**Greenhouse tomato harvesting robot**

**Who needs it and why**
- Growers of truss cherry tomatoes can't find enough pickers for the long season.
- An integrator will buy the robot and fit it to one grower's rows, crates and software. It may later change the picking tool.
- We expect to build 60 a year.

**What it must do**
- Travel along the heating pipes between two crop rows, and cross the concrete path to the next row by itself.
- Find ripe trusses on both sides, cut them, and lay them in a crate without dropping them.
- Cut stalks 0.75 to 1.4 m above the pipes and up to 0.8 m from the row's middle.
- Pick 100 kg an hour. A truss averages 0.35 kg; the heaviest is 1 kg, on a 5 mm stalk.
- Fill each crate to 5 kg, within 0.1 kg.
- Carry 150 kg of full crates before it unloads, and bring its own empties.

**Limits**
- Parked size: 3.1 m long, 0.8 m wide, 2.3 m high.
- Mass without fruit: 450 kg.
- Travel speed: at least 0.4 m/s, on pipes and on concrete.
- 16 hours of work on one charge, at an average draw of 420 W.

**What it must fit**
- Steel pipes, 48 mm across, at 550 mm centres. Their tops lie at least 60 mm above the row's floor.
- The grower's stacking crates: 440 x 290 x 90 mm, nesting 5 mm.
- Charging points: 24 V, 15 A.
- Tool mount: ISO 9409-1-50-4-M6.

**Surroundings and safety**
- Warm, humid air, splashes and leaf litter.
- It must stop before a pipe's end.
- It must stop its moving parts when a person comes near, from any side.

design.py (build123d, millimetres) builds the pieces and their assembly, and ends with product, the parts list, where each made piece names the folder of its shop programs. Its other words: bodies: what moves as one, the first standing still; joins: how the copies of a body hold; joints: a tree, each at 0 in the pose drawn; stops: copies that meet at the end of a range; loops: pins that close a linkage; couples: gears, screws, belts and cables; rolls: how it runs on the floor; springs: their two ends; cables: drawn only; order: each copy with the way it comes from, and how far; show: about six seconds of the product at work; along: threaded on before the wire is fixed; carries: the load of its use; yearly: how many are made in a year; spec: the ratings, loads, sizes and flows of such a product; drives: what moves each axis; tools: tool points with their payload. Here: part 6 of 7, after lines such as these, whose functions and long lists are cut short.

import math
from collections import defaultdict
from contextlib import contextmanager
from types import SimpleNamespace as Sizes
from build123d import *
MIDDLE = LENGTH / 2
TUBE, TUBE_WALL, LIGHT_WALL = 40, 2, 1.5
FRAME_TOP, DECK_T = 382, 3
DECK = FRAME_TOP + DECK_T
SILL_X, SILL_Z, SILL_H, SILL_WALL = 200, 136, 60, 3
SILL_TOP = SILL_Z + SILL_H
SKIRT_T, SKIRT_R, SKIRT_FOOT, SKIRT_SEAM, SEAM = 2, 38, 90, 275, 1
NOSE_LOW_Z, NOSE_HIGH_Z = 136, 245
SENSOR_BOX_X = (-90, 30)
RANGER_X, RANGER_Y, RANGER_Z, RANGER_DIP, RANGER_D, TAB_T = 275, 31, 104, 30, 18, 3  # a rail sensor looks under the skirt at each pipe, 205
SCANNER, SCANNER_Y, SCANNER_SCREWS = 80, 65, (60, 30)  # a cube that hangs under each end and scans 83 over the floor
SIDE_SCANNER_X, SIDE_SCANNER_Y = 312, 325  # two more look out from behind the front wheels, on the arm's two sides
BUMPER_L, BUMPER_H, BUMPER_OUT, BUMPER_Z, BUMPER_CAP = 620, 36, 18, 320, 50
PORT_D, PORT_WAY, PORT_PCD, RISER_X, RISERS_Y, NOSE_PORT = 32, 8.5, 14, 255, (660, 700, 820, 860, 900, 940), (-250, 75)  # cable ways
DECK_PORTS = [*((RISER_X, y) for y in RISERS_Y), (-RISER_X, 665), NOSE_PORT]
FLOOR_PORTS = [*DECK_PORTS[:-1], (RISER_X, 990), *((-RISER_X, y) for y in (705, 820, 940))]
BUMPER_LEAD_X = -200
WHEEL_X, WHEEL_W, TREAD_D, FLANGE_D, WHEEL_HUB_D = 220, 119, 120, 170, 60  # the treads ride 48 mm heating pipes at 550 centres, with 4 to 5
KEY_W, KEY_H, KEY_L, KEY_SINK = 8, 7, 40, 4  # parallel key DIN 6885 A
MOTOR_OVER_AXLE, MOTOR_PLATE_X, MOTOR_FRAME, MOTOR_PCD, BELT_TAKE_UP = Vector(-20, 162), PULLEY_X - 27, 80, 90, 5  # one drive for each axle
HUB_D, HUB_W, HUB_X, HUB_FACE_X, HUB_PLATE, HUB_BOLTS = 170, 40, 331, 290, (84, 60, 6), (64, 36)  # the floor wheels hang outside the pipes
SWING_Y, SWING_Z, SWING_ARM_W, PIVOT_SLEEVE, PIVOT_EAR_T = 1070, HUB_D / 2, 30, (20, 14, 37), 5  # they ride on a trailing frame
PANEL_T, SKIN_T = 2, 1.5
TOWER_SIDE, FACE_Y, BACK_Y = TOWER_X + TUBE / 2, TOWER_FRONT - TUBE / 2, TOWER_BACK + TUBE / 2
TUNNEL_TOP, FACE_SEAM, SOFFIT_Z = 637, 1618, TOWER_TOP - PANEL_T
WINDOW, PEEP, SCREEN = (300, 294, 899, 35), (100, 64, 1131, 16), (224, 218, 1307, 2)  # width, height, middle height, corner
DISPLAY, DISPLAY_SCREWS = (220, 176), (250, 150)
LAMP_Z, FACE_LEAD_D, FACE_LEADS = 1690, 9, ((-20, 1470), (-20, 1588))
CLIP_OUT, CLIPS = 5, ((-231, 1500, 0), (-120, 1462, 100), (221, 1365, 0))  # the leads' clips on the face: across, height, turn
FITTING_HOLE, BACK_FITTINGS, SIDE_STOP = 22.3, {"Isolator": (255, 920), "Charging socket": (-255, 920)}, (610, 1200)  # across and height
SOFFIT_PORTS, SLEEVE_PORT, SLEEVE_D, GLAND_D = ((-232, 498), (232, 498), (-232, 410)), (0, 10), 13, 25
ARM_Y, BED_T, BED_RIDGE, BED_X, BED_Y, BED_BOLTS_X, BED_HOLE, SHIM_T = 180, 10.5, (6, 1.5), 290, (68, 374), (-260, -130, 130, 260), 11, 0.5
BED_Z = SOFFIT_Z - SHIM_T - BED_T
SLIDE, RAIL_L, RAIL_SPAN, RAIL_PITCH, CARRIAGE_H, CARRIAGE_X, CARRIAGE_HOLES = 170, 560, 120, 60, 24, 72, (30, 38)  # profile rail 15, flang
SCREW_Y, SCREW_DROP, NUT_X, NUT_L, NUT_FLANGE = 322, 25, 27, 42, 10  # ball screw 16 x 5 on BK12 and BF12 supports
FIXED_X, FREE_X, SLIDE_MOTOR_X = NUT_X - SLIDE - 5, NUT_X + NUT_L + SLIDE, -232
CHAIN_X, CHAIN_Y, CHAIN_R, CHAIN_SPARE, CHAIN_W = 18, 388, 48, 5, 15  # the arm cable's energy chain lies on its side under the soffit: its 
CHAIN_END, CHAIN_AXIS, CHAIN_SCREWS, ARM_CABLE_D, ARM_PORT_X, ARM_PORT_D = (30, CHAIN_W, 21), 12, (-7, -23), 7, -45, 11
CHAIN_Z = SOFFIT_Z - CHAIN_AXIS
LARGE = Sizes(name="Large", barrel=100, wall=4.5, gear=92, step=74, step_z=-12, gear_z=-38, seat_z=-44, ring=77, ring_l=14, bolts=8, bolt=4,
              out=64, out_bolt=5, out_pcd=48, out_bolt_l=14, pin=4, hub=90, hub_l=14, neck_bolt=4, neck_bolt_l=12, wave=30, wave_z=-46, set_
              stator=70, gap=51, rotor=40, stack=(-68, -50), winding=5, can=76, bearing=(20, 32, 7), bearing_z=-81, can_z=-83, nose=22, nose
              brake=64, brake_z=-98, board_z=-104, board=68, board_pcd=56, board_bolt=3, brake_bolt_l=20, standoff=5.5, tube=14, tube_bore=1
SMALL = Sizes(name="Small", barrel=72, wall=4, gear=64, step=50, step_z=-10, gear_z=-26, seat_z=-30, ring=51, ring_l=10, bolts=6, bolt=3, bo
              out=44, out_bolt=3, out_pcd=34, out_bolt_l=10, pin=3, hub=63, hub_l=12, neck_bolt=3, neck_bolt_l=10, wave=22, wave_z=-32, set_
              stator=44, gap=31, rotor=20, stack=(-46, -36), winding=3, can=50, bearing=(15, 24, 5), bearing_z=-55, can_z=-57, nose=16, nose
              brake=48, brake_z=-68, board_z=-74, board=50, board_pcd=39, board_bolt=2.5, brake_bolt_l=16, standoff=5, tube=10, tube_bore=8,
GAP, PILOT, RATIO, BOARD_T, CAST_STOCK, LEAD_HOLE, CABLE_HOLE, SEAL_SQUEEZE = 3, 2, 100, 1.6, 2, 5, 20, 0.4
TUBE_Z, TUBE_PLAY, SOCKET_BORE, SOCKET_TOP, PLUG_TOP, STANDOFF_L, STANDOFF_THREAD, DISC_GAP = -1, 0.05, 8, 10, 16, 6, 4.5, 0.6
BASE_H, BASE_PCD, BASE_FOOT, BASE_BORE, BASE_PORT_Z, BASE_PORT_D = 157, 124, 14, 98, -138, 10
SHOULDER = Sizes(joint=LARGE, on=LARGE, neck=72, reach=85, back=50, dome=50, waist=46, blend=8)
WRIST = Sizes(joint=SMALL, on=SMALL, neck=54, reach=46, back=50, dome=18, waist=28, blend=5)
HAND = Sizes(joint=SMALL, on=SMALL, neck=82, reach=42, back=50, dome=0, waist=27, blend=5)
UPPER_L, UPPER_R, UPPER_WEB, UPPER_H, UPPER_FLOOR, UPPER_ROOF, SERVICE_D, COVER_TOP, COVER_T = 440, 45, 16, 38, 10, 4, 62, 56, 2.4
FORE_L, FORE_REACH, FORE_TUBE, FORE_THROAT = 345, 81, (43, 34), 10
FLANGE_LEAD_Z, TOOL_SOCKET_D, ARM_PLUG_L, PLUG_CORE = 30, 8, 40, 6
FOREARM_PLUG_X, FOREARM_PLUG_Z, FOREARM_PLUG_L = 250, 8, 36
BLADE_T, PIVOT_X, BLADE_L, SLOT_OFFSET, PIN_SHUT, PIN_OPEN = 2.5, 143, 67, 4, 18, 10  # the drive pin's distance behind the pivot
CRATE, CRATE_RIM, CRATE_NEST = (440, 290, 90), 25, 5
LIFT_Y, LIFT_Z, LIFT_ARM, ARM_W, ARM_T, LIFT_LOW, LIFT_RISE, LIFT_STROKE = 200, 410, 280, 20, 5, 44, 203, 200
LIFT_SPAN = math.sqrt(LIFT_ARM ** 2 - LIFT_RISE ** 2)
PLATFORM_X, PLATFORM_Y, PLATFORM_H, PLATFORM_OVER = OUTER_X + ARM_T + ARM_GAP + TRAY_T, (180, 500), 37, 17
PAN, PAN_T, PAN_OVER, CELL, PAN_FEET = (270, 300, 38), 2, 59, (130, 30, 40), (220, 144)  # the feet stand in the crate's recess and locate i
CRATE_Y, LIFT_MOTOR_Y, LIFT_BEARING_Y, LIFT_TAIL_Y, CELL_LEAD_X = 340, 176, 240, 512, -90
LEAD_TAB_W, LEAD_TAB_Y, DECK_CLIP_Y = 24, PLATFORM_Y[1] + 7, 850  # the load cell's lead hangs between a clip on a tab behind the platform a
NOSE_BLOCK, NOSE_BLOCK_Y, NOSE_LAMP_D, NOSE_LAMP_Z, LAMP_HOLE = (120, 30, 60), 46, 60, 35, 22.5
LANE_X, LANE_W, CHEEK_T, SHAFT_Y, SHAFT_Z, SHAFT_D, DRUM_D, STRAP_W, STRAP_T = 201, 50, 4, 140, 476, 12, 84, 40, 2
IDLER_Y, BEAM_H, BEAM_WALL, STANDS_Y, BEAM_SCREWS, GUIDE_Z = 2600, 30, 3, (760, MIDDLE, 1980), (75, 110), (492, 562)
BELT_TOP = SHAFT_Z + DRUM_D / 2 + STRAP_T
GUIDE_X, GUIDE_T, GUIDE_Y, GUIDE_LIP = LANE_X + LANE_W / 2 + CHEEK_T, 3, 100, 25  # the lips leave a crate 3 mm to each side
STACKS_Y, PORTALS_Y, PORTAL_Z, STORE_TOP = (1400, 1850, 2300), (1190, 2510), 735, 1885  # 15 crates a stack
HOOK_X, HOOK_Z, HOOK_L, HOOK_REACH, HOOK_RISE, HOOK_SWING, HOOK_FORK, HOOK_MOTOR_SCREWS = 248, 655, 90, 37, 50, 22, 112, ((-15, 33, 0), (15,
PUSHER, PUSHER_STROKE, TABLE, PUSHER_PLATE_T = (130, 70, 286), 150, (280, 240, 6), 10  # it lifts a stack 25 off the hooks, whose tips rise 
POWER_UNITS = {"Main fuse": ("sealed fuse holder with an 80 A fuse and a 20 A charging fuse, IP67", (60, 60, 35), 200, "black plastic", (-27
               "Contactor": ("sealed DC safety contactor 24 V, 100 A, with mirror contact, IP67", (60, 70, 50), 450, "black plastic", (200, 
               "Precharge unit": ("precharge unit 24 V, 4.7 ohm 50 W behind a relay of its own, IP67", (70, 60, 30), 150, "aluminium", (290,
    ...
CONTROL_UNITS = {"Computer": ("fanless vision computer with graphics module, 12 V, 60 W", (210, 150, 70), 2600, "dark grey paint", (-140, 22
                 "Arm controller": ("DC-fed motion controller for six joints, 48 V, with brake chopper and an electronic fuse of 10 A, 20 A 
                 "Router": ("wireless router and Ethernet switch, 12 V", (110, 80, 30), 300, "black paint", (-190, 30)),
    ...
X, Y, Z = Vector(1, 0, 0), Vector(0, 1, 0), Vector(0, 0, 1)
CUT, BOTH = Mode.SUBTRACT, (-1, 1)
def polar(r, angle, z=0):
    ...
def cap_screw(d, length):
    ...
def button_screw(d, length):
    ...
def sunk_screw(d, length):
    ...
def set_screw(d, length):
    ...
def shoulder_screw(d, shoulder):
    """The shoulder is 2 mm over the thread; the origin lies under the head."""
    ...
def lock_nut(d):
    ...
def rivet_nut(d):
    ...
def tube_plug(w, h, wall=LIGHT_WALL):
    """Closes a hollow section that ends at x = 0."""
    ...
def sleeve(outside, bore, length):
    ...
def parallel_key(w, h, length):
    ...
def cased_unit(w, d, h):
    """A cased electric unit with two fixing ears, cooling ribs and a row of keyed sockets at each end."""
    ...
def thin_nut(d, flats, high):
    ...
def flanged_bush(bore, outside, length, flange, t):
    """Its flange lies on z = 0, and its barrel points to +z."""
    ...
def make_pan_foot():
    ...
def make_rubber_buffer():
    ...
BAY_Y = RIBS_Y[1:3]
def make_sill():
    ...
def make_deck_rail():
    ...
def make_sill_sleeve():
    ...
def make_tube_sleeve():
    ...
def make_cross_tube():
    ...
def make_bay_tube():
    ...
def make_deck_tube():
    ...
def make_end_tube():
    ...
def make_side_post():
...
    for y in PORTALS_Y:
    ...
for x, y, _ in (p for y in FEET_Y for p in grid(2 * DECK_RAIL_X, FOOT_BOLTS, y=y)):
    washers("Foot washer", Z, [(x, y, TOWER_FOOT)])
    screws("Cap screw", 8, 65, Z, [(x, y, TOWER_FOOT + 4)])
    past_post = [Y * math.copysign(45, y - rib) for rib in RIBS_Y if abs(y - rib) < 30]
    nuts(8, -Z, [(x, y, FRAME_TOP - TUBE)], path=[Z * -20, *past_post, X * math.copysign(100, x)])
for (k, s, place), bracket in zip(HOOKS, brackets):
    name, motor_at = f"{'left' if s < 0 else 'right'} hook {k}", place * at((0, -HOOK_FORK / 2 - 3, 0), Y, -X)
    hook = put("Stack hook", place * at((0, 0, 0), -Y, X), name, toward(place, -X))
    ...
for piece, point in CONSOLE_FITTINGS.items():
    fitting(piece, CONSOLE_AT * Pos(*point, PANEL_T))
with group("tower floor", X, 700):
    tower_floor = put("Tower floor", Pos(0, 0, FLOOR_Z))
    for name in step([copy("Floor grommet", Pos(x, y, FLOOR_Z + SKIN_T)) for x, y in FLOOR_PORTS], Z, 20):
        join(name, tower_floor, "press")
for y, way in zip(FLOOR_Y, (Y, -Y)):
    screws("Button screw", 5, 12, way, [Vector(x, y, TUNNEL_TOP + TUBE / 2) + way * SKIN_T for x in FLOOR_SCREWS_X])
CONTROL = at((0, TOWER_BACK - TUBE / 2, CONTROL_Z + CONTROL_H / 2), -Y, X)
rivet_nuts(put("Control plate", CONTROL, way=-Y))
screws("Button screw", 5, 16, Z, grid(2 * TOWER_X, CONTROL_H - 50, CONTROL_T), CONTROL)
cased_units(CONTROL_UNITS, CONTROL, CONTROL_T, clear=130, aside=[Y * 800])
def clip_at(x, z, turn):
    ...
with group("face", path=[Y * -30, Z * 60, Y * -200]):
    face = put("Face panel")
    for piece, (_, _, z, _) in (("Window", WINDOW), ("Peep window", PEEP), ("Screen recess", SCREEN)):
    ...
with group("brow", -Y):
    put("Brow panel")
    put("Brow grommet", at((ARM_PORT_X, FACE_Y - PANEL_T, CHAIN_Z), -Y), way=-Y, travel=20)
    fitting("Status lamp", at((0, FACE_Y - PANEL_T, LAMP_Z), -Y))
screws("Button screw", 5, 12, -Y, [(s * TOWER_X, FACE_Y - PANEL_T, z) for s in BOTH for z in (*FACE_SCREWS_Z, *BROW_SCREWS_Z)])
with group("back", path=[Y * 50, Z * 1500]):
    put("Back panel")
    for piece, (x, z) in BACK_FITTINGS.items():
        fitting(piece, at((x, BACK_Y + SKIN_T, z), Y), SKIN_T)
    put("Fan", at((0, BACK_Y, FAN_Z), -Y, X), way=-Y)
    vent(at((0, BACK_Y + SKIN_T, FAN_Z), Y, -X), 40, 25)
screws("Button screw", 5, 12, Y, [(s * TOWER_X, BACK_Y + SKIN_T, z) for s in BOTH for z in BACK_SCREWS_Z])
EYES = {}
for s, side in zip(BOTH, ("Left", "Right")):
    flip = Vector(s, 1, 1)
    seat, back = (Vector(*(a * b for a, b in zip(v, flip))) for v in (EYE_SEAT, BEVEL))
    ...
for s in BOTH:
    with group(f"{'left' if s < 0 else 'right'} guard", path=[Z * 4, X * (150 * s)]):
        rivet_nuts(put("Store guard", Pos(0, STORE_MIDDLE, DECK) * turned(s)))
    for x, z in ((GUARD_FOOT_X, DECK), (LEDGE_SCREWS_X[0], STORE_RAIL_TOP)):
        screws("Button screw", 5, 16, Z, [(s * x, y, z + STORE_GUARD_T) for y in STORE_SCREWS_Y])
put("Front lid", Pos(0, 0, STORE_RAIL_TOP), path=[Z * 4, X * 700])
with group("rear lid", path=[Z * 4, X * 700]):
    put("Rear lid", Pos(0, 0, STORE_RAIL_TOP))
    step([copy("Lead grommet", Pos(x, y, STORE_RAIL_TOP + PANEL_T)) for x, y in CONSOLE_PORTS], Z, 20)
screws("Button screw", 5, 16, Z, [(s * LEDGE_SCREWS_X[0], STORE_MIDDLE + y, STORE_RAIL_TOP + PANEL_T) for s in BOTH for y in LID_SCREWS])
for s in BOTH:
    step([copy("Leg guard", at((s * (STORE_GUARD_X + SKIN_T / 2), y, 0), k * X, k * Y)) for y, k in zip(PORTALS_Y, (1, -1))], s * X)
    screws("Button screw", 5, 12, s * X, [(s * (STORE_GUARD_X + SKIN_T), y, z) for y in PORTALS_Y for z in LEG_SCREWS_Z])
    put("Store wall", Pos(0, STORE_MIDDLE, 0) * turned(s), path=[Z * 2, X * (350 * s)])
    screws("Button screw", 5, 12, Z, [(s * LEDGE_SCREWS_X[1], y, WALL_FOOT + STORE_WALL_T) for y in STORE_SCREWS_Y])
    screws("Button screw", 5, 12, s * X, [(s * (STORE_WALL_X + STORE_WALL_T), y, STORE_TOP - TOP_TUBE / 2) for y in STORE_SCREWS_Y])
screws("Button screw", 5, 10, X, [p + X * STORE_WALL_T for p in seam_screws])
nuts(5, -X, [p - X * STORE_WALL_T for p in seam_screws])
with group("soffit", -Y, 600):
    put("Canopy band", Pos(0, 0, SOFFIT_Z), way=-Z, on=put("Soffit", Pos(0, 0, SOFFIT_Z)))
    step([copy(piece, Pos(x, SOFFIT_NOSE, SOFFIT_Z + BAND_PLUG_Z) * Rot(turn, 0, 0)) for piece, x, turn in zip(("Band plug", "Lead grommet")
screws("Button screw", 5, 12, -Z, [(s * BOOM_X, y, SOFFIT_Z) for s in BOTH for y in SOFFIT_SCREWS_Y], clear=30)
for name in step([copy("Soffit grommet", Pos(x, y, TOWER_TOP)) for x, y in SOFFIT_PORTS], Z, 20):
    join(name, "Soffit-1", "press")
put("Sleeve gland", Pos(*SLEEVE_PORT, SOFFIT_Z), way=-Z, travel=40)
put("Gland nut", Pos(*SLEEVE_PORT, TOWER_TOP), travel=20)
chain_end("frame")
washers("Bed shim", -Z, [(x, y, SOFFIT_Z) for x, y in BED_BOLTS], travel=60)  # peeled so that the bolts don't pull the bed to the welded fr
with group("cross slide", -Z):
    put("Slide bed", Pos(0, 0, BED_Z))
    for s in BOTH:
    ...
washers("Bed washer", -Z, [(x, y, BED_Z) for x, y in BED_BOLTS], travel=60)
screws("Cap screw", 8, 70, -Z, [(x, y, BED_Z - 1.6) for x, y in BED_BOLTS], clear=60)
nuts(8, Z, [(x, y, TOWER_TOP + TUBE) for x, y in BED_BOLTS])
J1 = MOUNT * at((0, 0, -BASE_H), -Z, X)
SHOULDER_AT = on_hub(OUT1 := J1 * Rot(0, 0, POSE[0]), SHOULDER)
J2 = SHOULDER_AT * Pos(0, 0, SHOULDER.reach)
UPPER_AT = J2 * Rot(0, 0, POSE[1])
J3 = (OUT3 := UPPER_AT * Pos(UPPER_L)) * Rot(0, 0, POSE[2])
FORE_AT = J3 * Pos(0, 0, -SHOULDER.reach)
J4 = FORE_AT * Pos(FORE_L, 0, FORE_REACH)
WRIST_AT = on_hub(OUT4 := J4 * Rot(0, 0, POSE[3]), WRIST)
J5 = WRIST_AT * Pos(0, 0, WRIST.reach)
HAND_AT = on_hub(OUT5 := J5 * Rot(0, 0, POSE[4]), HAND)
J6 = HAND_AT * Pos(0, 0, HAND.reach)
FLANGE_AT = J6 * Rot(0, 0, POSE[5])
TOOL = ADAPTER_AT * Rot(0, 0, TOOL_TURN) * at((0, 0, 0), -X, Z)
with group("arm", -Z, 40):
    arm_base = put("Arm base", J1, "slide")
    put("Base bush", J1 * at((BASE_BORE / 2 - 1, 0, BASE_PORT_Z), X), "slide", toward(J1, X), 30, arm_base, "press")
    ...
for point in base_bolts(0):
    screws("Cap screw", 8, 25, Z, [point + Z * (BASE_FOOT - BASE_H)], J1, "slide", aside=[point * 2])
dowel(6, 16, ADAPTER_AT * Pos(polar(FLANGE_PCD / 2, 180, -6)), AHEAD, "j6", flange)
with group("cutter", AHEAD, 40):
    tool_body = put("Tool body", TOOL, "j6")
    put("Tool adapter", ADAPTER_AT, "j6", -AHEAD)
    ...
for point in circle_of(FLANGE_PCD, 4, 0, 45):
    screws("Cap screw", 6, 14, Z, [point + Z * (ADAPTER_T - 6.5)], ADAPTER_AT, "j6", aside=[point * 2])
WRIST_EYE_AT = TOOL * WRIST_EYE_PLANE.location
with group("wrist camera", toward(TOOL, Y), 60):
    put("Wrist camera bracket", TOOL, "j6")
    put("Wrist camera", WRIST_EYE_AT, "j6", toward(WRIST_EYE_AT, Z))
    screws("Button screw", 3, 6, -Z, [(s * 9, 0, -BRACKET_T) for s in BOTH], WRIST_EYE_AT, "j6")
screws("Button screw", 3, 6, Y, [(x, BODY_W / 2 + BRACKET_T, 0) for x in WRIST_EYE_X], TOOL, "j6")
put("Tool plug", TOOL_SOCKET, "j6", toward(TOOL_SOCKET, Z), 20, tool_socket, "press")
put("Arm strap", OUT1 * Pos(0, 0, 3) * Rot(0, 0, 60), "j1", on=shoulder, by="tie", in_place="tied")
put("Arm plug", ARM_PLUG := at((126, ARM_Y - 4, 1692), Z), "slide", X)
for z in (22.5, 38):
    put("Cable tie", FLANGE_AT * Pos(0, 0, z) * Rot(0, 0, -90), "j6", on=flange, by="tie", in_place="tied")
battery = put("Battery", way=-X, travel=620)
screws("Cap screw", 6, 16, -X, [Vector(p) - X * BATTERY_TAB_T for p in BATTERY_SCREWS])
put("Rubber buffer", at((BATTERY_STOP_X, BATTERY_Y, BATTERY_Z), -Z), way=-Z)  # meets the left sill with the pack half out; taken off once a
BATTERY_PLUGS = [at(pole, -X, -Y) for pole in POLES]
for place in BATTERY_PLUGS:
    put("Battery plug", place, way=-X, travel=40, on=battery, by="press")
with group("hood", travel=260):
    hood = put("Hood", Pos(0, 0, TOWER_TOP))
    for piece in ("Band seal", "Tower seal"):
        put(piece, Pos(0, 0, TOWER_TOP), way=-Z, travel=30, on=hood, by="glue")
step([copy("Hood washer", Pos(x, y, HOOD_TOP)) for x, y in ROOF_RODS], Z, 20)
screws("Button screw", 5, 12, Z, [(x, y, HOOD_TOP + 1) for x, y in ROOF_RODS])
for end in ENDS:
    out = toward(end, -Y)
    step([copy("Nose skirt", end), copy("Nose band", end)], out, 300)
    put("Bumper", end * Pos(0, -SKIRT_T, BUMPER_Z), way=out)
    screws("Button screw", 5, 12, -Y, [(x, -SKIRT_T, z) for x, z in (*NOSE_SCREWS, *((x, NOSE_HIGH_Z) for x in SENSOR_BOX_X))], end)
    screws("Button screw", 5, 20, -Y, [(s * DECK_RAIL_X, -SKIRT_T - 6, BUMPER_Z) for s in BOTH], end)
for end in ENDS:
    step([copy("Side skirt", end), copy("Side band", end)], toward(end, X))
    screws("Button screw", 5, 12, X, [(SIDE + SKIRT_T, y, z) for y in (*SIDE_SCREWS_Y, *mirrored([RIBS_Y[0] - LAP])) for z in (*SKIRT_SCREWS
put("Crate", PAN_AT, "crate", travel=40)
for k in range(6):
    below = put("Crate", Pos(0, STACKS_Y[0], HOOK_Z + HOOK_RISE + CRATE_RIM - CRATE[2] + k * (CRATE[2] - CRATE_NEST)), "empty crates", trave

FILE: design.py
# ================================================================ electrics
# 24 V: battery 25.6 V 366 Ah > two push-lock plugs > 80 A fuse > isolator > bus bar, in 16 mm2 leads. The 15 A charging socket has its plus on a 20 A fuse on the battery's side of
#   the isolator and its minus on the bus bar, in 6 mm2 leads; its pilot contact has a lead to the safety relay, and holds that open while the charger is plugged in.
# 24 V switched, 80 A: bus bar > first contactor > second contactor > bus bar, which feeds the arm converter (40 A), the rail driver (2 x 20 A, 45 A peak) and the floor driver
#   (2 x 15 A, 30 A peak), each by two 16 mm2 leads, the axis driver (6 A, 18 A peak) and the store driver (5 A). Rail and floor drives never run together.
#   The precharge unit bridges the second contactor for 1 s before that closes, so that neither closes on the drives' empty capacitors.
# 48 V, 10 A, 20 A peak: arm converter > arm controller, with its fuse > arm cable, in the slide's energy chain > drive boards j1 to j6, chained through the hollow shafts by two 1 mm2
#   cores and the CAN bus, with a keyed plug on each output. Each board drives its frameless motor (at peak 12 A rms in j1 to j3, 4 A in j4 to j6) and its brake, and reads the rotor's optical
#   disc and the output's magnet ring; the board of j6 passes 48 V and the bus on to the fused tool socket and the tool actuator. The arm controller and the tool actuator terminate the bus.
# 12 V, 10 A and unswitched 24 V, 5 A: logic converter > signal module > computer, router, safety relay, scanners, fan, lamps, rail sensors, crate sensors and load cell.
#   The computer feeds and reads the display, both row cameras and the wrist camera (in the sleeve outside the arm); the router reads the scanners.
# Commands and feedback, two CAN lines: computer > arm controller > axis driver > store driver, and computer > rail driver > floor driver.
# Motors, each by one hybrid cable for power, brake and encoder: rail driver > both rail motors (4 mm2); floor driver > both hub motors (2.5 mm2); axis driver > slide, lift and
#   conveyor motors; store driver > three pushers and six hook motors, with their position sensors.
# Stop circuit, two channels: three stop buttons, both bumpers, four scanners and, on the pipes, the four rail sensors > safety relay > the drivers' STO inputs, and one contactor's
#   coil on each channel, with its mirror contact read back. The brakes fall in without power. From 0.5 m/s the robot stands within 165; a rail sensor finds a pipe's end 205 ahead.
#   The side scanners are guests of the front one. While the arm or a lift has power, the fields of these three reach 2800 ahead and to each side: the arm's 1000 beyond them, and 1800
#   for a person's approach (ISO 13855); in a row they are taught to end at the gutters, which bar the way. The rear scanner guards the crates' way out of the store, with a field of 1800.
#   The reset button restarts it. The key switch bridges nothing: held, it keeps both contactors open, and only releases the wheels' brakes from the unswitched 24 V for pushing.
CABLES = []
BEND = 3.2  # radius in cable diameters
CORE_D, BUS_D = 2, 2.5  # inside the arm
SUPPLY_AT, BUS_AT, PADS_R = 133, -150, 0.41  # where a drive board has its 48 V pads and its bus sockets: angles, and the radius in board diameters


def stations(way):
    body, points = "frame", []
    for item in way:
        if isinstance(item, str):
            body = item
        else:
            points.append((body, Vector(item)))
    return points


def course(d, *way, hangs=()):
    """Straight runs with rounded corners, then a length that hangs free; a name among the points is the body that carries those after it."""
    points, through = stations(way), []
    if points:
        runs = [(b - a).normalized() for (_, a), (_, b) in zip(points, points[1:])]
        through.append([*points[0], runs[0]])
        for (body, corner), u, v in zip(points[1:], runs, runs[1:]):
            reach = max(BEND * d * math.tan(math.radians(u.get_angle(v)) / 2), d)
            through += [[body, corner - u * reach, u], [body, corner + v * reach, v]]
        through.append([*points[-1], runs[-1]])
    if hangs:
        free = [*points[-1:], *stations(hangs)]
        runs = [(b - a).normalized() for (_, a), (_, b) in zip(free, free[1:])]
        ways = [runs[0], *((u + v).normalized() for u, v in zip(runs, runs[1:])), runs[-1]]
        through += [[*point, way] for point, way in zip(free, ways)][bool(points):]
    return through


def cable(d, *way, hangs=(), finish="black rubber"):
    CABLES.append({"d": d, "finish": finish, "through": course(d, *way, hangs=hangs)})


def socket(unit, end, across=0, out=26, which=0):
    """A unit's socket at its lower or front end (-1) or its upper or back end (1), and the point where its lead turns."""
    plate, (_, size, _, _, *places) = (POWER, POWER_UNITS[unit]) if unit in POWER_UNITS else (CONTROL, CONTROL_UNITS[unit])
    x, y = places[which]
    return [spot(plate, x + across, y + end * (size[1] / 2 + reach), 17) for reach in (0, out)]


def link(d, first, second, lift=56, **more):
    """Between two sockets on one plate, clear over the units."""
    up = (Z if first[0].Z < DECK else -Y) * lift
    cable(d, *first, first[1] + up, second[1] + up, *second[::-1], **more)


def ways(*ports):
    return [Vector(port) + way for port in ports for way in PORT_WAYS]


RISERS, LEFT_RISERS, BAY_WAYS = ways(*DECK_PORTS[:-2]), ways(DECK_PORTS[-2]), [entry_way(column, row) for row in (1, 0) for column in range(4, -1, -1)]
NOSE_WAYS = [entry_way(column, row) for row, columns in ((2, 4), (3, 3)) for column in range(columns)]


def down(source, level, lane=None):
    """From a socket in the tower down through its floor, beside the crates' tunnel; unless a lane is given, on through the deck, on the right and clear of the battery's way out."""
    lane = RISERS.pop() if lane is None else lane
    front = Vector(source[-1].X, lane.Y, source[-1].Z)
    return [*source, *([front] if abs(front.X - lane.X) > 55 else []), lane + Z * front.Z, lane + Z * level]


def across(run, y, *rest):
    """Carries a run on along the chassis as far as y."""
    return [*run, (Vector(run[-1]).X, y, Vector(run[-1]).Z), *rest]


def into_tray(source, way):
    run = down(source, way.Z)
    return [*(across(run, BAY_Y[0] + 50) if run[-1].Y > BAY_Y[0] + 110 else run), way + Y * BAY_Y[0]]


def to_bay(source, target):
    run = into_tray(source, BAY_WAYS.pop(0))
    return across(run, target[1].Y, (target[1].X, target[1].Y, run[-1].Z), *target[::-1])


def to_left_bay(source, column, target):
    """Down on the left, and into the tray ahead of the battery's way out."""
    way = entry_way(column, 3, -1)
    run = [*down(source, FRAME_TOP - TUBE + 3, LEFT_RISERS.pop()), way + Y * (BAY_Y[0] + 5)]
    return across(run, target[1].Y, *([(target[1].X, target[1].Y, way.Z)] if abs(target[1].X - way.X) > 40 else []), *target[::-1])


def to_end(source, end, level):
    """Toward the nose through the power tray, or toward the tail at the level given."""
    return into_tray(source, NOSE_WAYS.pop()) if end is HOME else down(source, level)


def over_soffit(source, port, level, way=Vector(), out=8):
    """From a socket that looks up, between the roof's ties, down through a way of a port in the soffit."""
    x, y, _ = Vector(port) + way
    return [*source, (source[1].X, 900, source[1].Z), (source[1].X, 900, level), (x, 700, level), (x, y, level), (x, y, SOFFIT_Z - out)]


# ---------------------------------------------------------------- supply
plus, minus = (spot(place, PLUG_NECK, 0, PLUG_REACH) for place in BATTERY_PLUGS)
fuse, bar = socket("Main fuse", 1, -20), socket("Bus bar", 1, -85)
cable(BATTERY_LEAD_D, *across([plus], fuse[1].Y), *fuse[::-1], finish="red rubber")
cable(BATTERY_LEAD_D, *across([minus], bar[1].Y), (bar[1].X, bar[1].Y, plus.Z), *bar[::-1])


def behind(fitted, length, dx, dz):
    """A terminal on the back of a fitting in the tower's back panel."""
    x, z = BACK_FITTINGS[fitted]
    return Vector(x + dx, BACK_Y + SKIN_T - length, z + dz)


for dz, target in ((5, socket("Main fuse", -1)), (-5, socket("Bus bar", 1, 70))):
    cable(BATTERY_LEAD_D, *to_bay([behind("Isolator", 45, 0, dz)], target), finish="red rubber")
for dx, column, target, colour in ((-4, 2, socket("Main fuse", -1, 18), "red rubber"), (4, 0, socket("Bus bar", 1, -65), "black rubber")):
    cable(6, *to_left_bay([behind("Charging socket", 30, dx, -3)], column, target), finish=colour)
pilot, target = behind("Charging socket", 30, 0, 5), socket("Safety relay", -1, -34)
cable(4, *across([pilot], 975), (pilot.X, 975, target[1].Z), (target[1].X, 975, target[1].Z), *target[::-1])
link(8, socket("Contactor", 1, 12), socket("Contactor", 1, -12, which=1), 54, finish="red rubber")
for offset, colour in ((-22, "red rubber"), (0, "black rubber"), (22, "red rubber")):  # across the second contactor, and from the cable of its coil
    cable(4, socket("Contactor", 1, offset, which=1)[0], socket("Precharge unit", -1, offset)[0], finish=colour)
for k, colour in enumerate(("red rubber", "black rubber")):
    link(8, socket("Bus bar", -1, 30 + 14 * k), socket("Contactor", 1, 24 * k - 12, which=k), 54 + 14 * k, finish="red rubber")
    link(8, socket("Bus bar", -1, 11 * k - 92), socket("Floor driver", 1, 5 - 11 * k), 54 + 14 * k, finish=colour)
    for unit, offset in (("Arm converter", -50), ("Rail driver", -6)):
        start = socket(unit, 1, offset + 12 * k)[0]
        cable(8, start, (start.X, socket("Bus bar", -1)[0].Y, start.Z), finish=colour)
link(6, socket("Bus bar", 1, 88), socket("Logic converter", 1), 40)
for d, source, target in ((8, socket("Arm controller", -1, 40), socket("Arm converter", -1)), (7, socket("Axis driver", -1, 20), socket("Bus bar", 1, 30)),
                          (6, socket("Safety relay", -1, 12), socket("Contactor", -1)), (6, socket("Safety relay", -1, -26), socket("Contactor", -1, -20, which=1)),
                          (6, socket("Store driver", 1, 20), socket("Bus bar", 1, 10)),
                          (7, socket("Signal module", 1, 30), socket("Logic converter", -1)), (5, socket("Safety relay", -1, -12), socket("Rail driver", -1, 30))):
    cable(d, *to_bay(source, target))
link(5, socket("Rail driver", -1, -15), socket("Floor driver", -1, 20))
cable(5, *to_left_bay(socket("Computer", -1, 70), 1, socket("Rail driver", -1, 10)), finish="blue rubber")  # the traction drives' CAN line
link(5, socket("Rail driver", -1, -35), socket("Floor driver", -1, -5), 44, finish="blue rubber")
link(6, socket("Signal module", 1, 60), socket("Computer", -1, 50), 70)
for first, second in ((("Signal module", 1, -40), ("Router", -1)), (("Router", 1), ("Computer", -1, -50))):
    cable(5, socket(*first)[0], socket(*second)[0])
link(5, socket("Signal module", 1, 45), socket("Safety relay", -1), 46)
link(5, socket("Safety relay", 1, 12), socket("Arm controller", -1, -80), 46)
link(5, socket("Computer", -1, 85), socket("Arm controller", -1, -50), 60)
cable(5, socket("Arm controller", -1)[0], socket("Axis driver", 1, -20)[0])
cable(5, socket("Axis driver", -1, -40)[0], socket("Store driver", 1, -30)[0])

# ---------------------------------------------------------------- chassis drives, sensors and the stop circuit
MOTOR_WAY = entry_way(4, 3)
front_plug, rear_plug = (spot(place, MOTOR_FRAME / 2 + 7.5, 0, z) for place, z in zip(RAIL_MOTORS, (-224, -254)))
for offset, y, *rest in ((-30, 380, MOTOR_WAY + Y * 232, (-60, 232, MOTOR_WAY.Z), front_plug + X * 42, front_plug),
                         (30, 530, MOTOR_WAY + Y * (rear_plug.Y - 150), rear_plug + X * (MOTOR_WAY.X - rear_plug.X), rear_plug)):
    start = socket("Rail driver", 1, offset, 45)
    cable(14, *start, (start[1].X, start[1].Y, MOTOR_WAY.Z), MOTOR_WAY + Y * y, *rest)
for s, way in zip(BOTH, (entry_way(3, 3), entry_way(4, 2))):
    start, x, y = socket("Floor driver", 1, 28 * s, 39), s * (HUB_FACE_X + 9), BAY_Y[1] + 30  # behind the battery's bay
    cable(12, *start, (start[1].X, start[1].Y, way.Z), way + Y * 545, way + Y * y, *([(x, y, way.Z)] if s < 0 else []), (x, y, SWING_Z), "suspension", (x, MIDDLE - HUB_PLATE[0] / 2, SWING_Z))
for k, y in enumerate(STACKS_Y):
    cable(6, *across(down(socket("Store driver", -1, -70 + 12 * k), 250 + 10 * k), y, (PUSHER[0] / 2, y, 250 + 10 * k)))
for k, end in enumerate(ENDS):
    def inward(y):
        return spot(end, 0, y, 0).Y

    for y, source in ((56, socket("Router", -1, 35 - 10 * k)), (64, socket("Safety relay", -1, -4 + 8 * k))):
        run, low = across(to_end(source, end, 236 + y), inward(y)), SILL_Z - TAB_T - 18
        cable(5, *run, *((SCANNER / 2 + 16, inward(y), z) for z in (run[-1][2], low)), (SCANNER / 2, inward(y), low))
    run = across(to_end(socket("Safety relay", -1, 26 + 8 * k), end, 308), inward(72))
    cable(4, *run, (20, inward(72), run[-1][2]), *((20, inward(y), NOSE_HIGH_Z + 6) for y in (72, TUBE)))
    for s, x in zip(BOTH, SENSOR_BOX_X):
        over, (tail, turn) = NOSE_HIGH_Z + 6, (spot(RANGERS[s], 0, 0, z) for z in (20, 29))
        cable(4, *(spot(end, p) for p in (tail, turn, turn + Z * 30, (s * 250, turn.Y, SILL_TOP - 14), (s * 250, turn.Y, over), (s * 250, TUBE / 2, over), (x + 12 * s, TUBE / 2, over))))
    run, lead = across(to_end(socket("Safety relay", 1, -12 + 10 * k), end, 316), inward(200)), spot(end, BUMPER_LEAD_X, 0, 0).X
    cable(4, *run, *((x, inward(y), BUMPER_Z + up) for x, y, up in ((run[-1][0], 150, 10), (run[-1][0], 80, 10), (lead, 80, 10), (lead, 50, 0), (lead, -SKIRT_T, 0))))
for s in BOTH:
    cable(5, *((s * x, y, SILL_Z - 12) for x, y in ((SCANNER / 2, 90), (57, 90), (57, SIDE_SCANNER_Y), (SIDE_SCANNER_X - SCANNER / 2, SIDE_SCANNER_Y))))
for k, (port, (d, source, high, *rest)) in enumerate(zip(ways(NOSE_PORT), ((6, socket("Axis driver", -1, -65), 462, (-150, 84, 462), (27, 97, 462), (27, 97, LIFT_Z + 10)),
                                                                           (6, socket("Axis driver", -1, -55), 490, (-80, 80, 490), (-80, 80, SHAFT_Z - 42), (-80, SHAFT_Y - 20, SHAFT_Z - 42)),
                                                                           (4, socket("Signal module", -1, 45), 420, (-11, 66.5, DECK + NOSE_LAMP_Z))))):
    run = across(to_end(source, HOME, 0), 246 + 7 * k)
    cable(d, *run, (port.X, *run[-1][1:]), port + Z * run[-1][2], port + Z * high, *rest)
RIGHT_WAYS, LEFT_FRONT_WAYS, SENSOR_WAYS, LEFT_WAYS = (ways(port) for port in FLOOR_PORTS[-4:])
# The load cell's lead turns down in front of the tower's face; its loop stays under the crates and behind the drive bar.
run, cell = down(socket("Signal module", -1, 35), lying := DECK + CLIP_OUT, LEFT_FRONT_WAYS.pop()), LIFT_TOP.Z + PLATFORM_OVER + CLIP_OUT
on_deck = course(5, *run, *((x, y, lying) for x, y in ((-140, run[-1].Y), (-140, DECK_CLIP_Y + 50), (0, DECK_CLIP_Y + 50))), spot(DECK_CLIP, 0, -10, CLIP_OUT),
                 hangs=[(-4, 800, lying), (-28, 700, lying), (-58, 605, lying + 15)])
on_platform = course(5, "platform", spot(TAB_CLIP, 0, 10, CLIP_OUT), (CELL_LEAD_X, LEAD_TAB_Y + CLIP_OUT, cell), (CELL_LEAD_X, CRATE_Y, cell), (-CELL[0] / 2, CRATE_Y, cell))
CABLES.append({"d": 5, "finish": "black rubber", "through": [*on_deck, *on_platform]})
for k, y in enumerate(SENSORS_Y):
    lane, level = -GUIDE_X - GUIDE_T - 7, BELT_TOP - 8 - 5 * k
    run = down(socket("Signal module", -1, -20 - 10 * k), level, SENSOR_WAYS.pop())
    cable(4, *run, (lane, run[-1].Y + math.copysign(100, y - run[-1].Y), level), (lane, y, level), (lane, y, SENSOR_Z - SENSOR[1] / 2))
for k, (stack, s, place) in enumerate(HOOKS):
    lane, level, motor = s * (268 - 6 * stack), 580 - 6 * stack, spot(place, 0, -HOOK_FORK / 2 - 19, -19)
    cable(4, *down(socket("Store driver", -1, -30 + 10 * k), level, (RIGHT_WAYS if s > 0 else LEFT_WAYS).pop()), (lane, BACK_Y, level), (lane, motor.Y, level), (lane, motor.Y, motor.Z))
for k, ((x, y), (port_x, port_y), start, way) in enumerate(zip(CONSOLE_FITTINGS.values(), CONSOLE_PORTS, (*(socket("Safety relay", 1, 3 + 6 * i) for i in range(3)), socket("Signal module", -1, 25)), (*LEFT_FRONT_WAYS, *RIGHT_WAYS))):
    inlet, lane, level = spot(CONSOLE_AT, x, y - 10, -28), math.copysign(272, way.X), 590 + 6 * k
    cable(4, *down(start, level, way), (lane, BACK_Y, level), (lane, port_y, level), (lane, port_y, level + 110), (port_x, port_y, level + 110), (port_x, port_y, inlet.Z - 12), inlet)
for s in BOTH:
    start, (y, z) = socket("Safety relay", -1, 18 * s, 40), SIDE_STOP
    cable(4, *start, (start[1].X, y, start[1].Z), (s * 230, y, start[1].Z), (s * 230, y, z), (s * (TOWER_SIDE + SKIN_T - 45), y, z))
start = socket("Signal module", -1, 10, 155)
cable(3, *start, (start[1].X, BACK_Y - 13, start[1].Z), (-60, BACK_Y - 13, start[1].Z))

# ---------------------------------------------------------------- leads on the tower's face
LEAD_Y = FACE_Y - 18


def clipped(x, z, turn):
    return [spot(clip_at(x, z, turn), 0, along, CLIP_OUT) for along in (14, 4, -4, -14)]


for s, port, sag in ((-1, SOFFIT_PORTS[0], [(-246, LEAD_Y, 1700), *clipped(*CLIPS[0]), (-241, LEAD_Y, 1340), (-254, 478, 1298), (-264, 426, 1284), (-282, 388, 1287), (-268, 370, 1298), (-244, 390, 1292), (-222, 425, 1268)]),
                     (1, SOFFIT_PORTS[1], [(220, LEAD_Y, 1700), (215, LEAD_Y, 1517), *clipped(*CLIPS[2]), (228, LEAD_Y, 1305), (258, 455, 1258), (222, 447, 1252)])):
    inlet = spot(EYES[s], -s * 45, 0, 12)
    cable(5, *over_soffit(socket("Computer", 1, 40 * s - 40), port, 1846, PORT_WAYS[1]), hangs=[*sag, inlet + Z * 18, inlet])
for d, source, way, sag, hole, rest in ((5, socket("Computer", 1, -60), PORT_WAYS[0], [(-236, LEAD_Y - 8, 1620), (-218, LEAD_Y - 6, 1495), (-175, LEAD_Y, 1457), *clipped(*CLIPS[1]), (-70, LEAD_Y - 6, 1470)], FACE_LEADS[0],
                                            [(-20, 555, 1470), (-20, 576, 1452), (-20, 576, SCREEN[2] + DISPLAY[1] / 2 + 8)]),
                                           (4, socket("Signal module", 1, 8), PORT_WAYS[3], [(-232, LEAD_Y - 14, 1700), (-205, LEAD_Y, 1622), (-141, LEAD_Y, 1585), (-70, LEAD_Y - 10, 1592)], FACE_LEADS[1],
                                            [(-20, 572, 1588), (-14, 596, 1615), (-4, 596, 1668), (0, 575, LAMP_Z), (0, FACE_Y - PANEL_T + 36, LAMP_Z)])):
    cable(d, *over_soffit(source, SOFFIT_PORTS[0], 1856, way), hangs=[*sag, (hole[0] - 18, LEAD_Y - 12, hole[1]), *((hole[0], y, hole[1]) for y in (FACE_Y - 14, FACE_Y - 5, FACE_Y + 8)), *rest])
motor_plug = Vector(SLIDE_MOTOR_X - 84, SCREW_Y + 33, BED_Z - SCREW_DROP)
cable(6, *over_soffit(socket("Axis driver", 1, 60), SOFFIT_PORTS[2], 1838, PORT_WAYS[1], 20),
      hangs=[(-232, 414, 1755), (-209, 408, 1733), (-189, 392, 1748), (-196, 372, 1772), (-230, 368, 1777), motor_plug + (22, 26), motor_plug + (3, 17), motor_plug])

# ---------------------------------------------------------------- the sleeve outside the arm, and the arm's own cable
ALONG_ARM = [(-40, -38, 1435), (-45, -66, 1338), (-84, -106, 1229), (-138, -132, 1158), (-199, -112, 1117), "j3", (-262, -62, 1096), (-262, -5, 1100), (-200, 8, 1094), (-135, 30, 1050), (-95, 48, 980)]
SLEEVE = [(3, 16, 1730), (27, 60, 1658), (64, 128, 1598), "j1", (82, 205, 1540), (40, 240, 1480), LEAD_START := (-32, 185, 1452), "j2", (-84, 95, 1442), (-82, 22, 1468), *ALONG_ARM, (-73, 40, 878),
          (-28, 20, 812), (16, 5, 880), (25, 5, 1010), "j5", (44, 5, 1078), "j6", (100, 18, 1072), spot(TOOL, -20, -44, -30), SLEEVE_END := spot(TOOL, 14, -36, -46)]
# The gland holds the sleeve fast. From there it hangs free to the first strap, 700 long over a span that the slide stretches to 420 at most.
cable(SLEEVE_D, *over_soffit(socket("Computer", 1, 70, 45), SLEEVE_PORT, 1888, out=34), hangs=SLEEVE)
# The wrist camera's lead runs in the sleeve, and comes out of it in three loops.
cable(4, hangs=["j1", LEAD_START, "j2", (-87, 110, 1430), (-104, 80, 1452), (-93, 45, 1474), (-67, 5, 1478), *ALONG_ARM, (-70, 40, 912), (-39, 30, 888), (-5, 15, 881), (18, 5, 905), (25, 3, 985),
                "j5", (38, 0, 1032), (58, -2, 1054), "j6", (90, 0, 1063), (120, 10, 1057), (148, 20, 1040), SLEEVE_END,
                *(spot(TOOL, *p) for p in ((42, -34, -34), (60, -36, 0), (60, -42, 42), (48, -46, 64))), *(spot(WRIST_EYE_AT, x, 0, 12) for x in (-34, -21))])
# The arm cable is tied to both ends of the energy chain, so that the slide pulls neither on the brow's grommet nor on the plug. The chain is drawn as a cord
fixed_end, moving_end = (spot(place, 0, 0, CHAIN_AXIS) for place in CHAIN_ENDS.values())
straight = X * (SLIDE / 2 + CHAIN_SPARE)
CHAIN = [["frame", fixed_end, X], ["frame", fixed_end + straight, X], ["slide", moving_end + straight, -X], ["slide", moving_end, -X]]
CABLES.append({"d": CHAIN_W, "finish": "black plastic", "through": CHAIN})
start, comb = socket("Arm controller", 1, -60), X * -CHAIN_END[0]
feed = course(ARM_CABLE_D, *start, (start[1].X, 900, start[1].Z), (start[1].X, 900, CHAIN_Z), (ARM_PORT_X, 700, CHAIN_Z), (ARM_PORT_X, fixed_end.Y, CHAIN_Z), fixed_end + comb)
loop = course(ARM_CABLE_D, hangs=["slide", moving_end + comb, moving_end + comb - X * 6, (-41, CHAIN_Y, 1772), (-38, 370, 1715), (-15, 310, 1665), (40, 250, 1630), (88, 200, 1620), (118, 178, 1636),
                                  *(spot(ARM_PLUG, 0, 0, z) for z in (-32, -ARM_PLUG_L / 2, -PLUG_CORE))])
CABLES.append({"d": ARM_CABLE_D, "finish": "black rubber", "through": [*feed, *CHAIN, *loop]})
cable(ARM_CABLE_D, hangs=["slide", *(spot(ARM_PLUG, 0, 0, z) for z in (PLUG_CORE, ARM_PLUG_L / 2, 28)), (114, ARM_Y, 1737), *(spot(J1, x, 0, BASE_PORT_Z) for x in (92, 70, 48, 44)),
                *(spot(J1, polar(r, angle, LARGE.board_z - back)) for r, angle, back in ((32, 35, 24), (31, 90, 12), (30, SUPPLY_AT, 6)))])
for x in (125, 345):
    section = [(0, -4), (UPPER_R + 3.5, -4), (UPPER_R + 1.5, COVER_TOP - 13), (UPPER_R - 13, COVER_TOP + 1.5)]
    cable(2.5, "j2", *(spot(UPPER_AT, x, y, z) for y, z in (*section, *((-y, z) for y, z in section[::-1]))))
cable(2.5, hangs=["j3", *(spot(FORE_AT, 270, p.X, p.Y) for p in (polar(37.5, a) for a in range(0, 361, 30)))])


# ---------------------------------------------------------------- inside the arm
def through_joint(j, seat, holder, driven, angle, y):
    """From a drive board, round and out through the hollow shaft to the socket on the output; y: the lead's place in the tube."""
    r, back = PADS_R * j.board, j.board_z - 6 - BEND * BUS_D
    return [holder, *(spot(seat, point) for point in (polar(r, angle, j.board_z - BOARD_T - 2), polar(r, angle, back), (0, y, back))), driven, spot(seat, 0, y, TUBE_Z)]


def round_board(j, seat, start, angle):
    """From the angle at which a lead comes in, round behind the drive board to its pads."""
    count = round(abs(angle - start) / 45)
    return [spot(seat, polar(PADS_R * j.board, start + (angle - start) * k / count, j.board_z - BOARD_T - (6 if k < count else 2))) for k in range(1, count + 1)]


for j, seat, holder in ((LARGE, J1, "slide"), (LARGE, J2, "j1"), (LARGE, J3, "j3"), (SMALL, J4, "j3"), (SMALL, J5, "j4"), (SMALL, J6, "j5")):
    cable(3.5, holder, *(spot(seat, j.lead_r, 0, z) for z in (j.stack[0] - j.winding, j.board_z)), finish="orange rubber")
    cable(2, holder, *(spot(seat, polar(j.board_pcd / 2 - 3, 120, z)) for z in (j.brake_z, j.board_z)), finish="red rubber")
cable(BUS_D, "slide", spot(J1, polar(PADS_R * LARGE.board, SUPPLY_AT, LARGE.board_z - BOARD_T - 4)), *round_board(LARGE, J1, SUPPLY_AT, BUS_AT + 360), finish="blue rubber")  # from the arm cable's sheath
for d, y, angle, colour in ((CORE_D, 2.3, SUPPLY_AT - 6, "red rubber"), (CORE_D, 0, SUPPLY_AT + 6, "black rubber"), (BUS_D, -2.3, BUS_AT, "blue rubber")):  # 48 V, its return and the bus
    rim, wrist_rim = SHOULDER.reach + LARGE.board_z - BOARD_T - 6, FORE_REACH + SMALL.board_z - BOARD_T - 6
    for j, seat, holder, driven in ((LARGE, J1, "slide", "j1"), (LARGE, J2, "j1", "j2"), (LARGE, J3, "j3", "j2"), (SMALL, J4, "j3", "j4"), (SMALL, J5, "j4", "j5"), (SMALL, J6, "j5", "j6")):
        cable(d, *through_joint(j, seat, holder, driven, angle, y), finish=colour)
    cable(d, "j1", *(spot(SHOULDER_AT, x, y, z) for x, z in ((SHOULDER.neck - PLUG_TOP, 0), (46, 0), (44, rim))), *round_board(LARGE, J2, 0, angle), finish=colour)
    cable(d, "j2", *(spot(UPPER_AT, x, y, z) for x, z in ((0, PLUG_TOP), (0, 26), (UPPER_L, 26), (UPPER_L, PLUG_TOP))), finish=colour)
    service_loop = ((46, rim), (90, rim), (205, -22), (205, 0), (120, 0), (120, 22), (205, 22), (220, FOREARM_PLUG_Z), (FOREARM_PLUG_X - PLUG_CORE, FOREARM_PLUG_Z))
    cable(d, "j3", *round_board(LARGE, J3, 0, angle)[::-1], *(spot(FORE_AT, x, y, z) for x, z in service_loop), finish=colour)
    cable(d, "j3", *(spot(FORE_AT, x, y, z) for x, z in ((FOREARM_PLUG_X + PLUG_CORE, FOREARM_PLUG_Z), (280, FOREARM_PLUG_Z), (FORE_L - 50, wrist_rim))),
          spot(J4, polar(PADS_R * SMALL.board, angle, SMALL.board_z - BOARD_T - 2)), finish=colour)
    for body, frame, way, onward in (("j4", WRIST_AT, ((WRIST.neck - PLUG_TOP, 0), (28.5, 0)), J5), ("j5", HAND_AT, ((HAND.neck - PLUG_TOP, 0), (46, 0), (28.5, -16)), J6)):
        cable(d, body, *(spot(frame, x, y, z) for x, z in way), spot(onward, 28, y, SMALL.board_z - BOARD_T - 6), *round_board(SMALL, onward, 0, angle), finish=colour)
    cable(d, "j6", spot(FLANGE_AT, 0, y, PLUG_TOP), spot(FLANGE_AT, 0, y, FLANGE_LEAD_Z), spot(FLANGE_AT, FLANGE_OUTLINE[3][0] - 8, y, FLANGE_LEAD_Z), finish=colour)
cable(4, hangs=["j6", *(spot(TOOL_SOCKET, 0, 0, z) for z in (18, 24)), *(spot(TOOL, *p) for p in ((-14, 44, -58), (0, 10, -68), (28, -34, -58), (58, -52, -24), (70, -42, -2), (70, -26, 0), (70, -ACTUATOR[1] / 2, 0)))])

def arm_at(*values):
    return dict(zip(("slide", "j1", "j2", "j3", "j4", "j5", "j6"), values))


DRIVE_ON = 300
CRATE_DOWN = math.sqrt(LIFT_ARM ** 2 - (BELT_TOP - LIFT_Z - PAN_OVER) ** 2) - LIFT_SPAN
STACK_UP = PUSHER_STROKE - (HOOK_Z + HOOK_RISE + CRATE_RIM - CRATE[2] - (BELT_TOP - 5))

SHOW = [{"move": {"roll": DRIVE_ON, **dict.fromkeys(("front axle", "rear axle"), math.degrees(2 * DRIVE_ON / TREAD_D))}, "seconds": 0.8},
        {"move": arm_at(SLIDE, 8, 22, -18, -4, -8, 20), "seconds": 1},  # into the row
        {"move": {"cutter": PIN_OPEN - PIN_SHUT}, "seconds": 0.5},
        {"move": arm_at(-SLIDE, 1, -8, 5, -37, 61, -21), "seconds": 1.3},  # the truss hangs over the crate
        {"move": arm_at(-40, -17, 1, -18, -29, 44, -11), "seconds": 0.7},  # and is laid down along it
        {"move": {"cutter": 0}, "seconds": 0.4},
        {"move": {**arm_at(0, 0, 0, 0, 0, 0, 0), "lift": CRATE_DOWN, "stack lift 1": PUSHER_STROKE - STACK_UP}, "seconds": 1.2},  # the crate comes down on the belts
        {"move": {"lift": LIFT_RANGE[1], "crate": BELT_TOP - LIFT_Z - PAN_OVER - LIFT_LOW, "stack lift 1": PUSHER_STROKE, "empty crates": STACK_UP}, "seconds": 0.3},
        {"move": {"conveyor": 270, "left hook 1": HOOK_SWING, "right hook 1": HOOK_SWING}, "seconds": 0.7}]  # the belts start, and the hooks let the next crate go


def copies(piece, shape):
    return [place * shape for place in PLACES[piece]]


if __name__ == "__main__":
    assembly = Compound(children=[
        *copies("Sill", make_sill()),  # Sill
        *copies("Sill sleeve", make_sill_sleeve()),  # Sill sleeve
        *copies("Cross tube", make_cross_tube()),  # Cross tube
        *copies("Bay tube", make_bay_tube()),  # Bay tube
        *copies("End tube", make_end_tube()),  # End tube
        *copies("Corner post", make_corner_post()),  # Corner post
        *copies("Skirt hanger", make_skirt_hanger()),  # Skirt hanger
        *copies("Seam post", make_seam_post()),  # Seam post
        *copies("Side post", make_side_post()),  # Side post
        *copies("Deck rail", make_deck_rail()),  # Deck rail
        *copies("Tube sleeve", make_tube_sleeve()),  # Tube sleeve
        *copies("Deck tube", make_deck_tube()),  # Deck tube
        *copies("Castor plate", make_castor_plate()),  # Castor plate
        *copies("Rail motor plate", make_rail_motor_plate()),  # Rail motor plate
        *copies("Jack lug", make_jack_lug()),  # Jack lug
        *copies("Scanner plate", make_scanner_plate()),  # Scanner plate
        *copies("Side scanner plate", make_side_scanner_plate()),  # Side scanner plate
        *copies("Ear pad", make_ear_pad()),  # Ear pad
        *copies("Sensor tab", make_sensor_tab()),  # Sensor tab
        *copies("Pivot ear", make_pivot_ear()),  # Pivot ear
        *copies("Spring bracket", make_spring_bracket()),  # Spring bracket
        *copies("Spring cap", make_spring_cap()),  # Spring cap
        *copies("Rivet nut M6", rivet_nut(6)),  # Rivet nut M6
        *copies("Rivet nut M5", rivet_nut(5)),  # Rivet nut M5
        *copies("Tube plug", tube_plug(TUBE, TUBE, TUBE_WALL)),  # Tube plug
        *copies("Scanner", make_scanner()),  # Scanner
        *copies("Cap screw M5x10", cap_screw(5, 10)),  # Cap screw M5x10
        *copies("Rail sensor", make_rail_sensor()),  # Rail sensor
        *copies("Sensor nut", thin_nut(RANGER_D, 24, 4)),  # Sensor nut
        *copies("Axle", make_axle()),  # Axle
        *copies("Key", parallel_key(KEY_W, KEY_H, KEY_L)),  # Key
        *copies("Axle pulley", make_axle_pulley()),  # Axle pulley
        *copies("Set screw M6x12", set_screw(6, 12)),  # Set screw M6x12
        *copies("Pillow block", make_pillow_block()),  # Pillow block
        *copies("Pillow ring", make_pillow_ring()),  # Pillow ring
        *copies("Set screw M5x5", set_screw(5, 5)),  # Set screw M5x5
        *copies("Rail wheel", make_rail_wheel()),  # Rail wheel
        *copies("Wheel washer", sleeve(32, 8.4, 3)),  # Wheel washer
        *copies("Cap screw M8x20", cap_screw(8, 20)),  # Cap screw M8x20
        *copies("Block washer", sleeve(20, 10.5, 2)),  # Block washer
        *copies("Cap screw M10x90", cap_screw(10, 90)),  # Cap screw M10x90
        *copies("Lock nut M10", lock_nut(10)),  # Lock nut M10
        *copies("Rail motor", make_rail_motor()),  # Rail motor
        *copies("Rail motor shaft", make_rail_motor_shaft()),  # Rail motor shaft
        *copies("Motor pulley", make_motor_pulley()),  # Motor pulley
        *copies("Rail belt", make_rail_belt()),  # Rail belt
        *copies("Set screw M6x30", set_screw(6, 30)),  # Set screw M6x30
        *copies("Lock nut M6", lock_nut(6)),  # Lock nut M6
        *copies("Cap screw M6x16", cap_screw(6, 16)),  # Cap screw M6x16
        *copies("Belt cover", make_belt_cover()),  # Belt cover
        *copies("Belt cup", make_belt_cup()),  # Belt cup
        *copies("Button screw M5x10", button_screw(5, 10)),  # Button screw M5x10
        *copies("Castor top", make_castor_top()),  # Castor top
        *copies("Castor fork", make_castor_fork()),  # Castor fork
        *copies("Castor wheel", make_castor_wheel()),  # Castor wheel
        *copies("Cap screw M8x12", cap_screw(8, 12)),  # Cap screw M8x12
        *copies("Rubber buffer", make_rubber_buffer()),  # Rubber buffer
        *copies("Axle spring", make_axle_spring()),  # Axle spring
        *copies("Swing tube", make_swing_tube()),  # Swing tube
        *copies("Swing arm", make_swing_arm()),  # Swing arm
        *copies("Pivot sleeve", make_pivot_sleeve()),  # Pivot sleeve
        *copies("Spring seat", make_spring_seat()),  # Spring seat
        *copies("Hub plate", make_hub_plate()),  # Hub plate
        *copies("Swing plug", tube_plug(SWING_ARM_W, TUBE, TUBE_WALL)),  # Swing plug
        *copies("Pivot bush", make_pivot_bush()),  # Pivot bush
        *copies("Hub stator", make_hub_stator()),  # Hub stator
        *copies("Hub wheel", make_hub_wheel()),  # Hub wheel
        *copies("Shoulder screw M10x50", shoulder_screw(10, 50)),  # Shoulder screw M10x50
        *copies("Shoulder screw M10x60", shoulder_screw(10, 60)),  # Shoulder screw M10x60
        *copies("Droop washer", sleeve(24, 13, 2.5)),  # Droop washer
        *copies("Shoulder screw M10x120", shoulder_screw(10, 120)),  # Shoulder screw M10x120
        *copies("Battery runner", make_battery_runner()),  # Battery runner
        *copies("Sunk screw M5x16", sunk_screw(5, 16)),  # Sunk screw M5x16
        *copies("Power tray", make_power_tray()),  # Power tray
        *copies("Rivet nut M4", rivet_nut(4)),  # Rivet nut M4
        *copies("Cable entry", make_cable_entry()),  # Cable entry
        *copies("Main fuse", cased_unit(*POWER_UNITS["Main fuse"][1])),  # Main fuse
        *copies("Contactor", cased_unit(*POWER_UNITS["Contactor"][1])),  # Contactor
        *copies("Precharge unit", cased_unit(*POWER_UNITS["Precharge unit"][1])),  # Precharge unit
        *copies("Bus bar", cased_unit(*POWER_UNITS["Bus bar"][1])),  # Bus bar
        *copies("Arm converter", cased_unit(*POWER_UNITS["Arm converter"][1])),  # Arm converter
        *copies("Logic converter", cased_unit(*POWER_UNITS["Logic converter"][1])),  # Logic converter
        *copies("Rail driver", cased_unit(*POWER_UNITS["Rail driver"][1])),  # Rail driver
        *copies("Floor driver", cased_unit(*POWER_UNITS["Floor driver"][1])),  # Floor driver
        *copies("Cap screw M4x12", cap_screw(4, 12)),  # Cap screw M4x12
        *copies("Pusher plate", make_pusher_plate()),  # Pusher plate
        *copies("Pusher", make_pusher()),  # Pusher
        *copies("Pusher head", make_pusher_head()),  # Pusher head
        *copies("Cap screw M6x20", cap_screw(6, 20)),  # Cap screw M6x20
        *copies("Cap screw M6x25", cap_screw(6, 25)),  # Cap screw M6x25
        *copies("Sensor box", make_sensor_box()),  # Sensor box
        *copies("Front deck", make_front_deck()),  # Front deck
        *copies("Rear deck", make_rear_deck()),  # Rear deck
        *copies("Trim foot", make_trim_foot()),  # Trim foot
        *copies("Button screw M5x16", button_screw(5, 16)),  # Button screw M5x16
        *copies("Deck grommet", sealing_grommet(DECK_T)),  # Deck grommet
        *copies("Stack table", make_stack_table()),  # Stack table
        *copies("Sunk screw M4x16", sunk_screw(4, 16)),  # Sunk screw M4x16
        *copies("Lift tray", make_lift_tray()),  # Lift tray
        *copies("Lift screw", make_lift_screw()),  # Lift screw
        *copies("Lift nut", make_lift_nut()),  # Lift nut
        *copies("Drive bar", make_drive_bar()),  # Drive bar
        *copies("Cap screw M4x20", cap_screw(4, 20)),  # Cap screw M4x20
        *copies("Lift support", make_lift_support()),  # Lift support
        *copies("Lift support ring", support_ring(12.3, 8, 16, 1)),  # Lift support ring
        *copies("Lift lock nut", thin_nut(8, 14, LIFT_LOCK_NUT)),  # Lift lock nut
        *copies("Lift coupling", coupling(8, 6)),  # Lift coupling
        *copies("Lift motor bracket", make_lift_motor_bracket()),  # Lift motor bracket
        *copies("Lift motor", make_lift_motor()),  # Lift motor
        *copies("Lift motor shaft", motor_shaft(8, 20)),  # Lift motor shaft
        *copies("Cap screw M3x8", cap_screw(3, 8)),  # Cap screw M3x8
        *copies("Set screw M4x5", set_screw(4, 5)),  # Set screw M4x5
        *copies("Cap screw M5x35", cap_screw(5, 35)),  # Cap screw M5x35
        *copies("Button screw M5x12", button_screw(5, 12)),  # Button screw M5x12
        *copies("Lock nut M5", lock_nut(5)),  # Lock nut M5
        *copies("Inner tie", make_inner_tie()),  # Inner tie
        *copies("Scissor arm", make_scissor_arm()),  # Scissor arm
        *copies("Outer tie", make_outer_tie()),  # Outer tie
        *copies("Shoulder screw M6x10", shoulder_screw(6, 10)),  # Shoulder screw M6x10
        *copies("Shoulder screw M6x12", shoulder_screw(6, 12)),  # Shoulder screw M6x12
        *copies("Shoulder screw M6x20", shoulder_screw(6, 20)),  # Shoulder screw M6x20
        *copies("Platform", make_platform()),  # Platform
        *copies("Load cell", make_load_cell()),  # Load cell
        *copies("Cap screw M6x12", cap_screw(6, 12)),  # Cap screw M6x12
        *copies("Weighing pan", make_weighing_pan()),  # Weighing pan
        *copies("Pan foot", make_pan_foot()),  # Pan foot
        *copies("Crate fence", make_crate_fence()),  # Crate fence
        *copies("Button screw M4x10", button_screw(4, 10)),  # Button screw M4x10
        *copies("Lock nut M4", lock_nut(4)),  # Lock nut M4
        *copies("Button screw M4x12", button_screw(4, 12)),  # Button screw M4x12
        *copies("Shoulder screw M6x16", shoulder_screw(6, 16)),  # Shoulder screw M6x16
        *copies("Tray block", make_tray_block()),  # Tray block
        *copies("Cap screw M5x50", cap_screw(5, 50)),  # Cap screw M5x50
        *copies("Lamp block", make_lamp_block()),  # Lamp block
        *copies("Lamp bezel", make_lamp_bezel()),  # Lamp bezel
        *copies("Lamp lens", make_lamp_lens()),  # Lamp lens
        *copies("Panel nut", thin_nut(22, 26, 4)),  # Panel nut
        *copies("Cap screw M5x40", cap_screw(5, 40)),  # Cap screw M5x40
        *copies("Top block", make_top_block()),  # Top block
        *copies("Cap screw M5x30", cap_screw(5, 30)),  # Cap screw M5x30
        *copies("Left cheek", make_left_cheek()),  # Left cheek
        *copies("Right tail cheek", make_right_tail_cheek()),  # Right tail cheek
        *copies("Right cheek", make_right_cheek()),  # Right cheek
        *copies("Conveyor motor", make_conveyor_motor()),  # Conveyor motor
        *copies("Conveyor motor hub", make_conveyor_motor_hub()),  # Conveyor motor hub
        *copies("Left tail cheek", make_left_tail_cheek()),  # Left tail cheek
        *copies("Flange bearing", make_flange_bearing()),  # Flange bearing
        *copies("Flange bearing ring", make_flange_bearing_ring()),  # Flange bearing ring
        *copies("Sunk screw M6x20", sunk_screw(6, 20)),  # Sunk screw M6x20
        *copies("Conveyor stand", make_conveyor_stand()),  # Conveyor stand
        *copies("Conveyor beam", make_conveyor_beam()),  # Conveyor beam
        *copies("Beam plug", tube_plug(LANE_W, BEAM_H, BEAM_WALL)),  # Beam plug
        *copies("Left guide", make_left_guide()),  # Left guide
        *copies("Crate stop", make_crate_stop()),  # Crate stop
        *copies("Crate ramp", make_crate_ramp()),  # Crate ramp
        *copies("Stop plate", make_stop_plate()),  # Stop plate
        *copies("Crate sensor", make_crate_sensor()),  # Crate sensor
        *copies("Button screw M3x10", button_screw(3, 10)),  # Button screw M3x10
        *copies("Button screw M5x20", button_screw(5, 20)),  # Button screw M5x20
        *copies("Belt drum", make_belt_drum()),  # Belt drum
        *copies("Idler drum", make_idler_drum()),  # Idler drum
        *copies("Shaft bush", flanged_bush(SHAFT_D + 0.06, BUSH_D + 0.04, BUSH_L, *BUSH_FLANGE)),  # Shaft bush
        *copies("Idler shaft", make_idler_shaft()),  # Idler shaft
        *copies("Set screw M5x40", set_screw(5, 40)),  # Set screw M5x40
        *copies("Right guide", make_right_guide()),  # Right guide
        *copies("Cross shaft", make_cross_shaft()),  # Cross shaft
        *copies("Set screw M4x4", set_screw(4, 4)),  # Set screw M4x4
        *copies("Conveyor belt", make_conveyor_belt()),  # Conveyor belt
        *copies("Foot plate", make_foot_plate()),  # Foot plate
        *copies("Left front post", make_left_front_post()),  # Left front post
        *copies("Right front post", make_right_front_post()),  # Right front post
        *copies("Left back post", make_left_back_post()),  # Left back post
        *copies("Right back post", make_right_back_post()),  # Right back post
        *copies("Floor tie", make_floor_tie()),  # Floor tie
        *copies("Tower tie", make_tower_tie()),  # Tower tie
        *copies("Boom", make_boom()),  # Boom
        *copies("Bed tie", make_bed_tie()),  # Bed tie
        *copies("Roof tie", make_roof_tie()),  # Roof tie
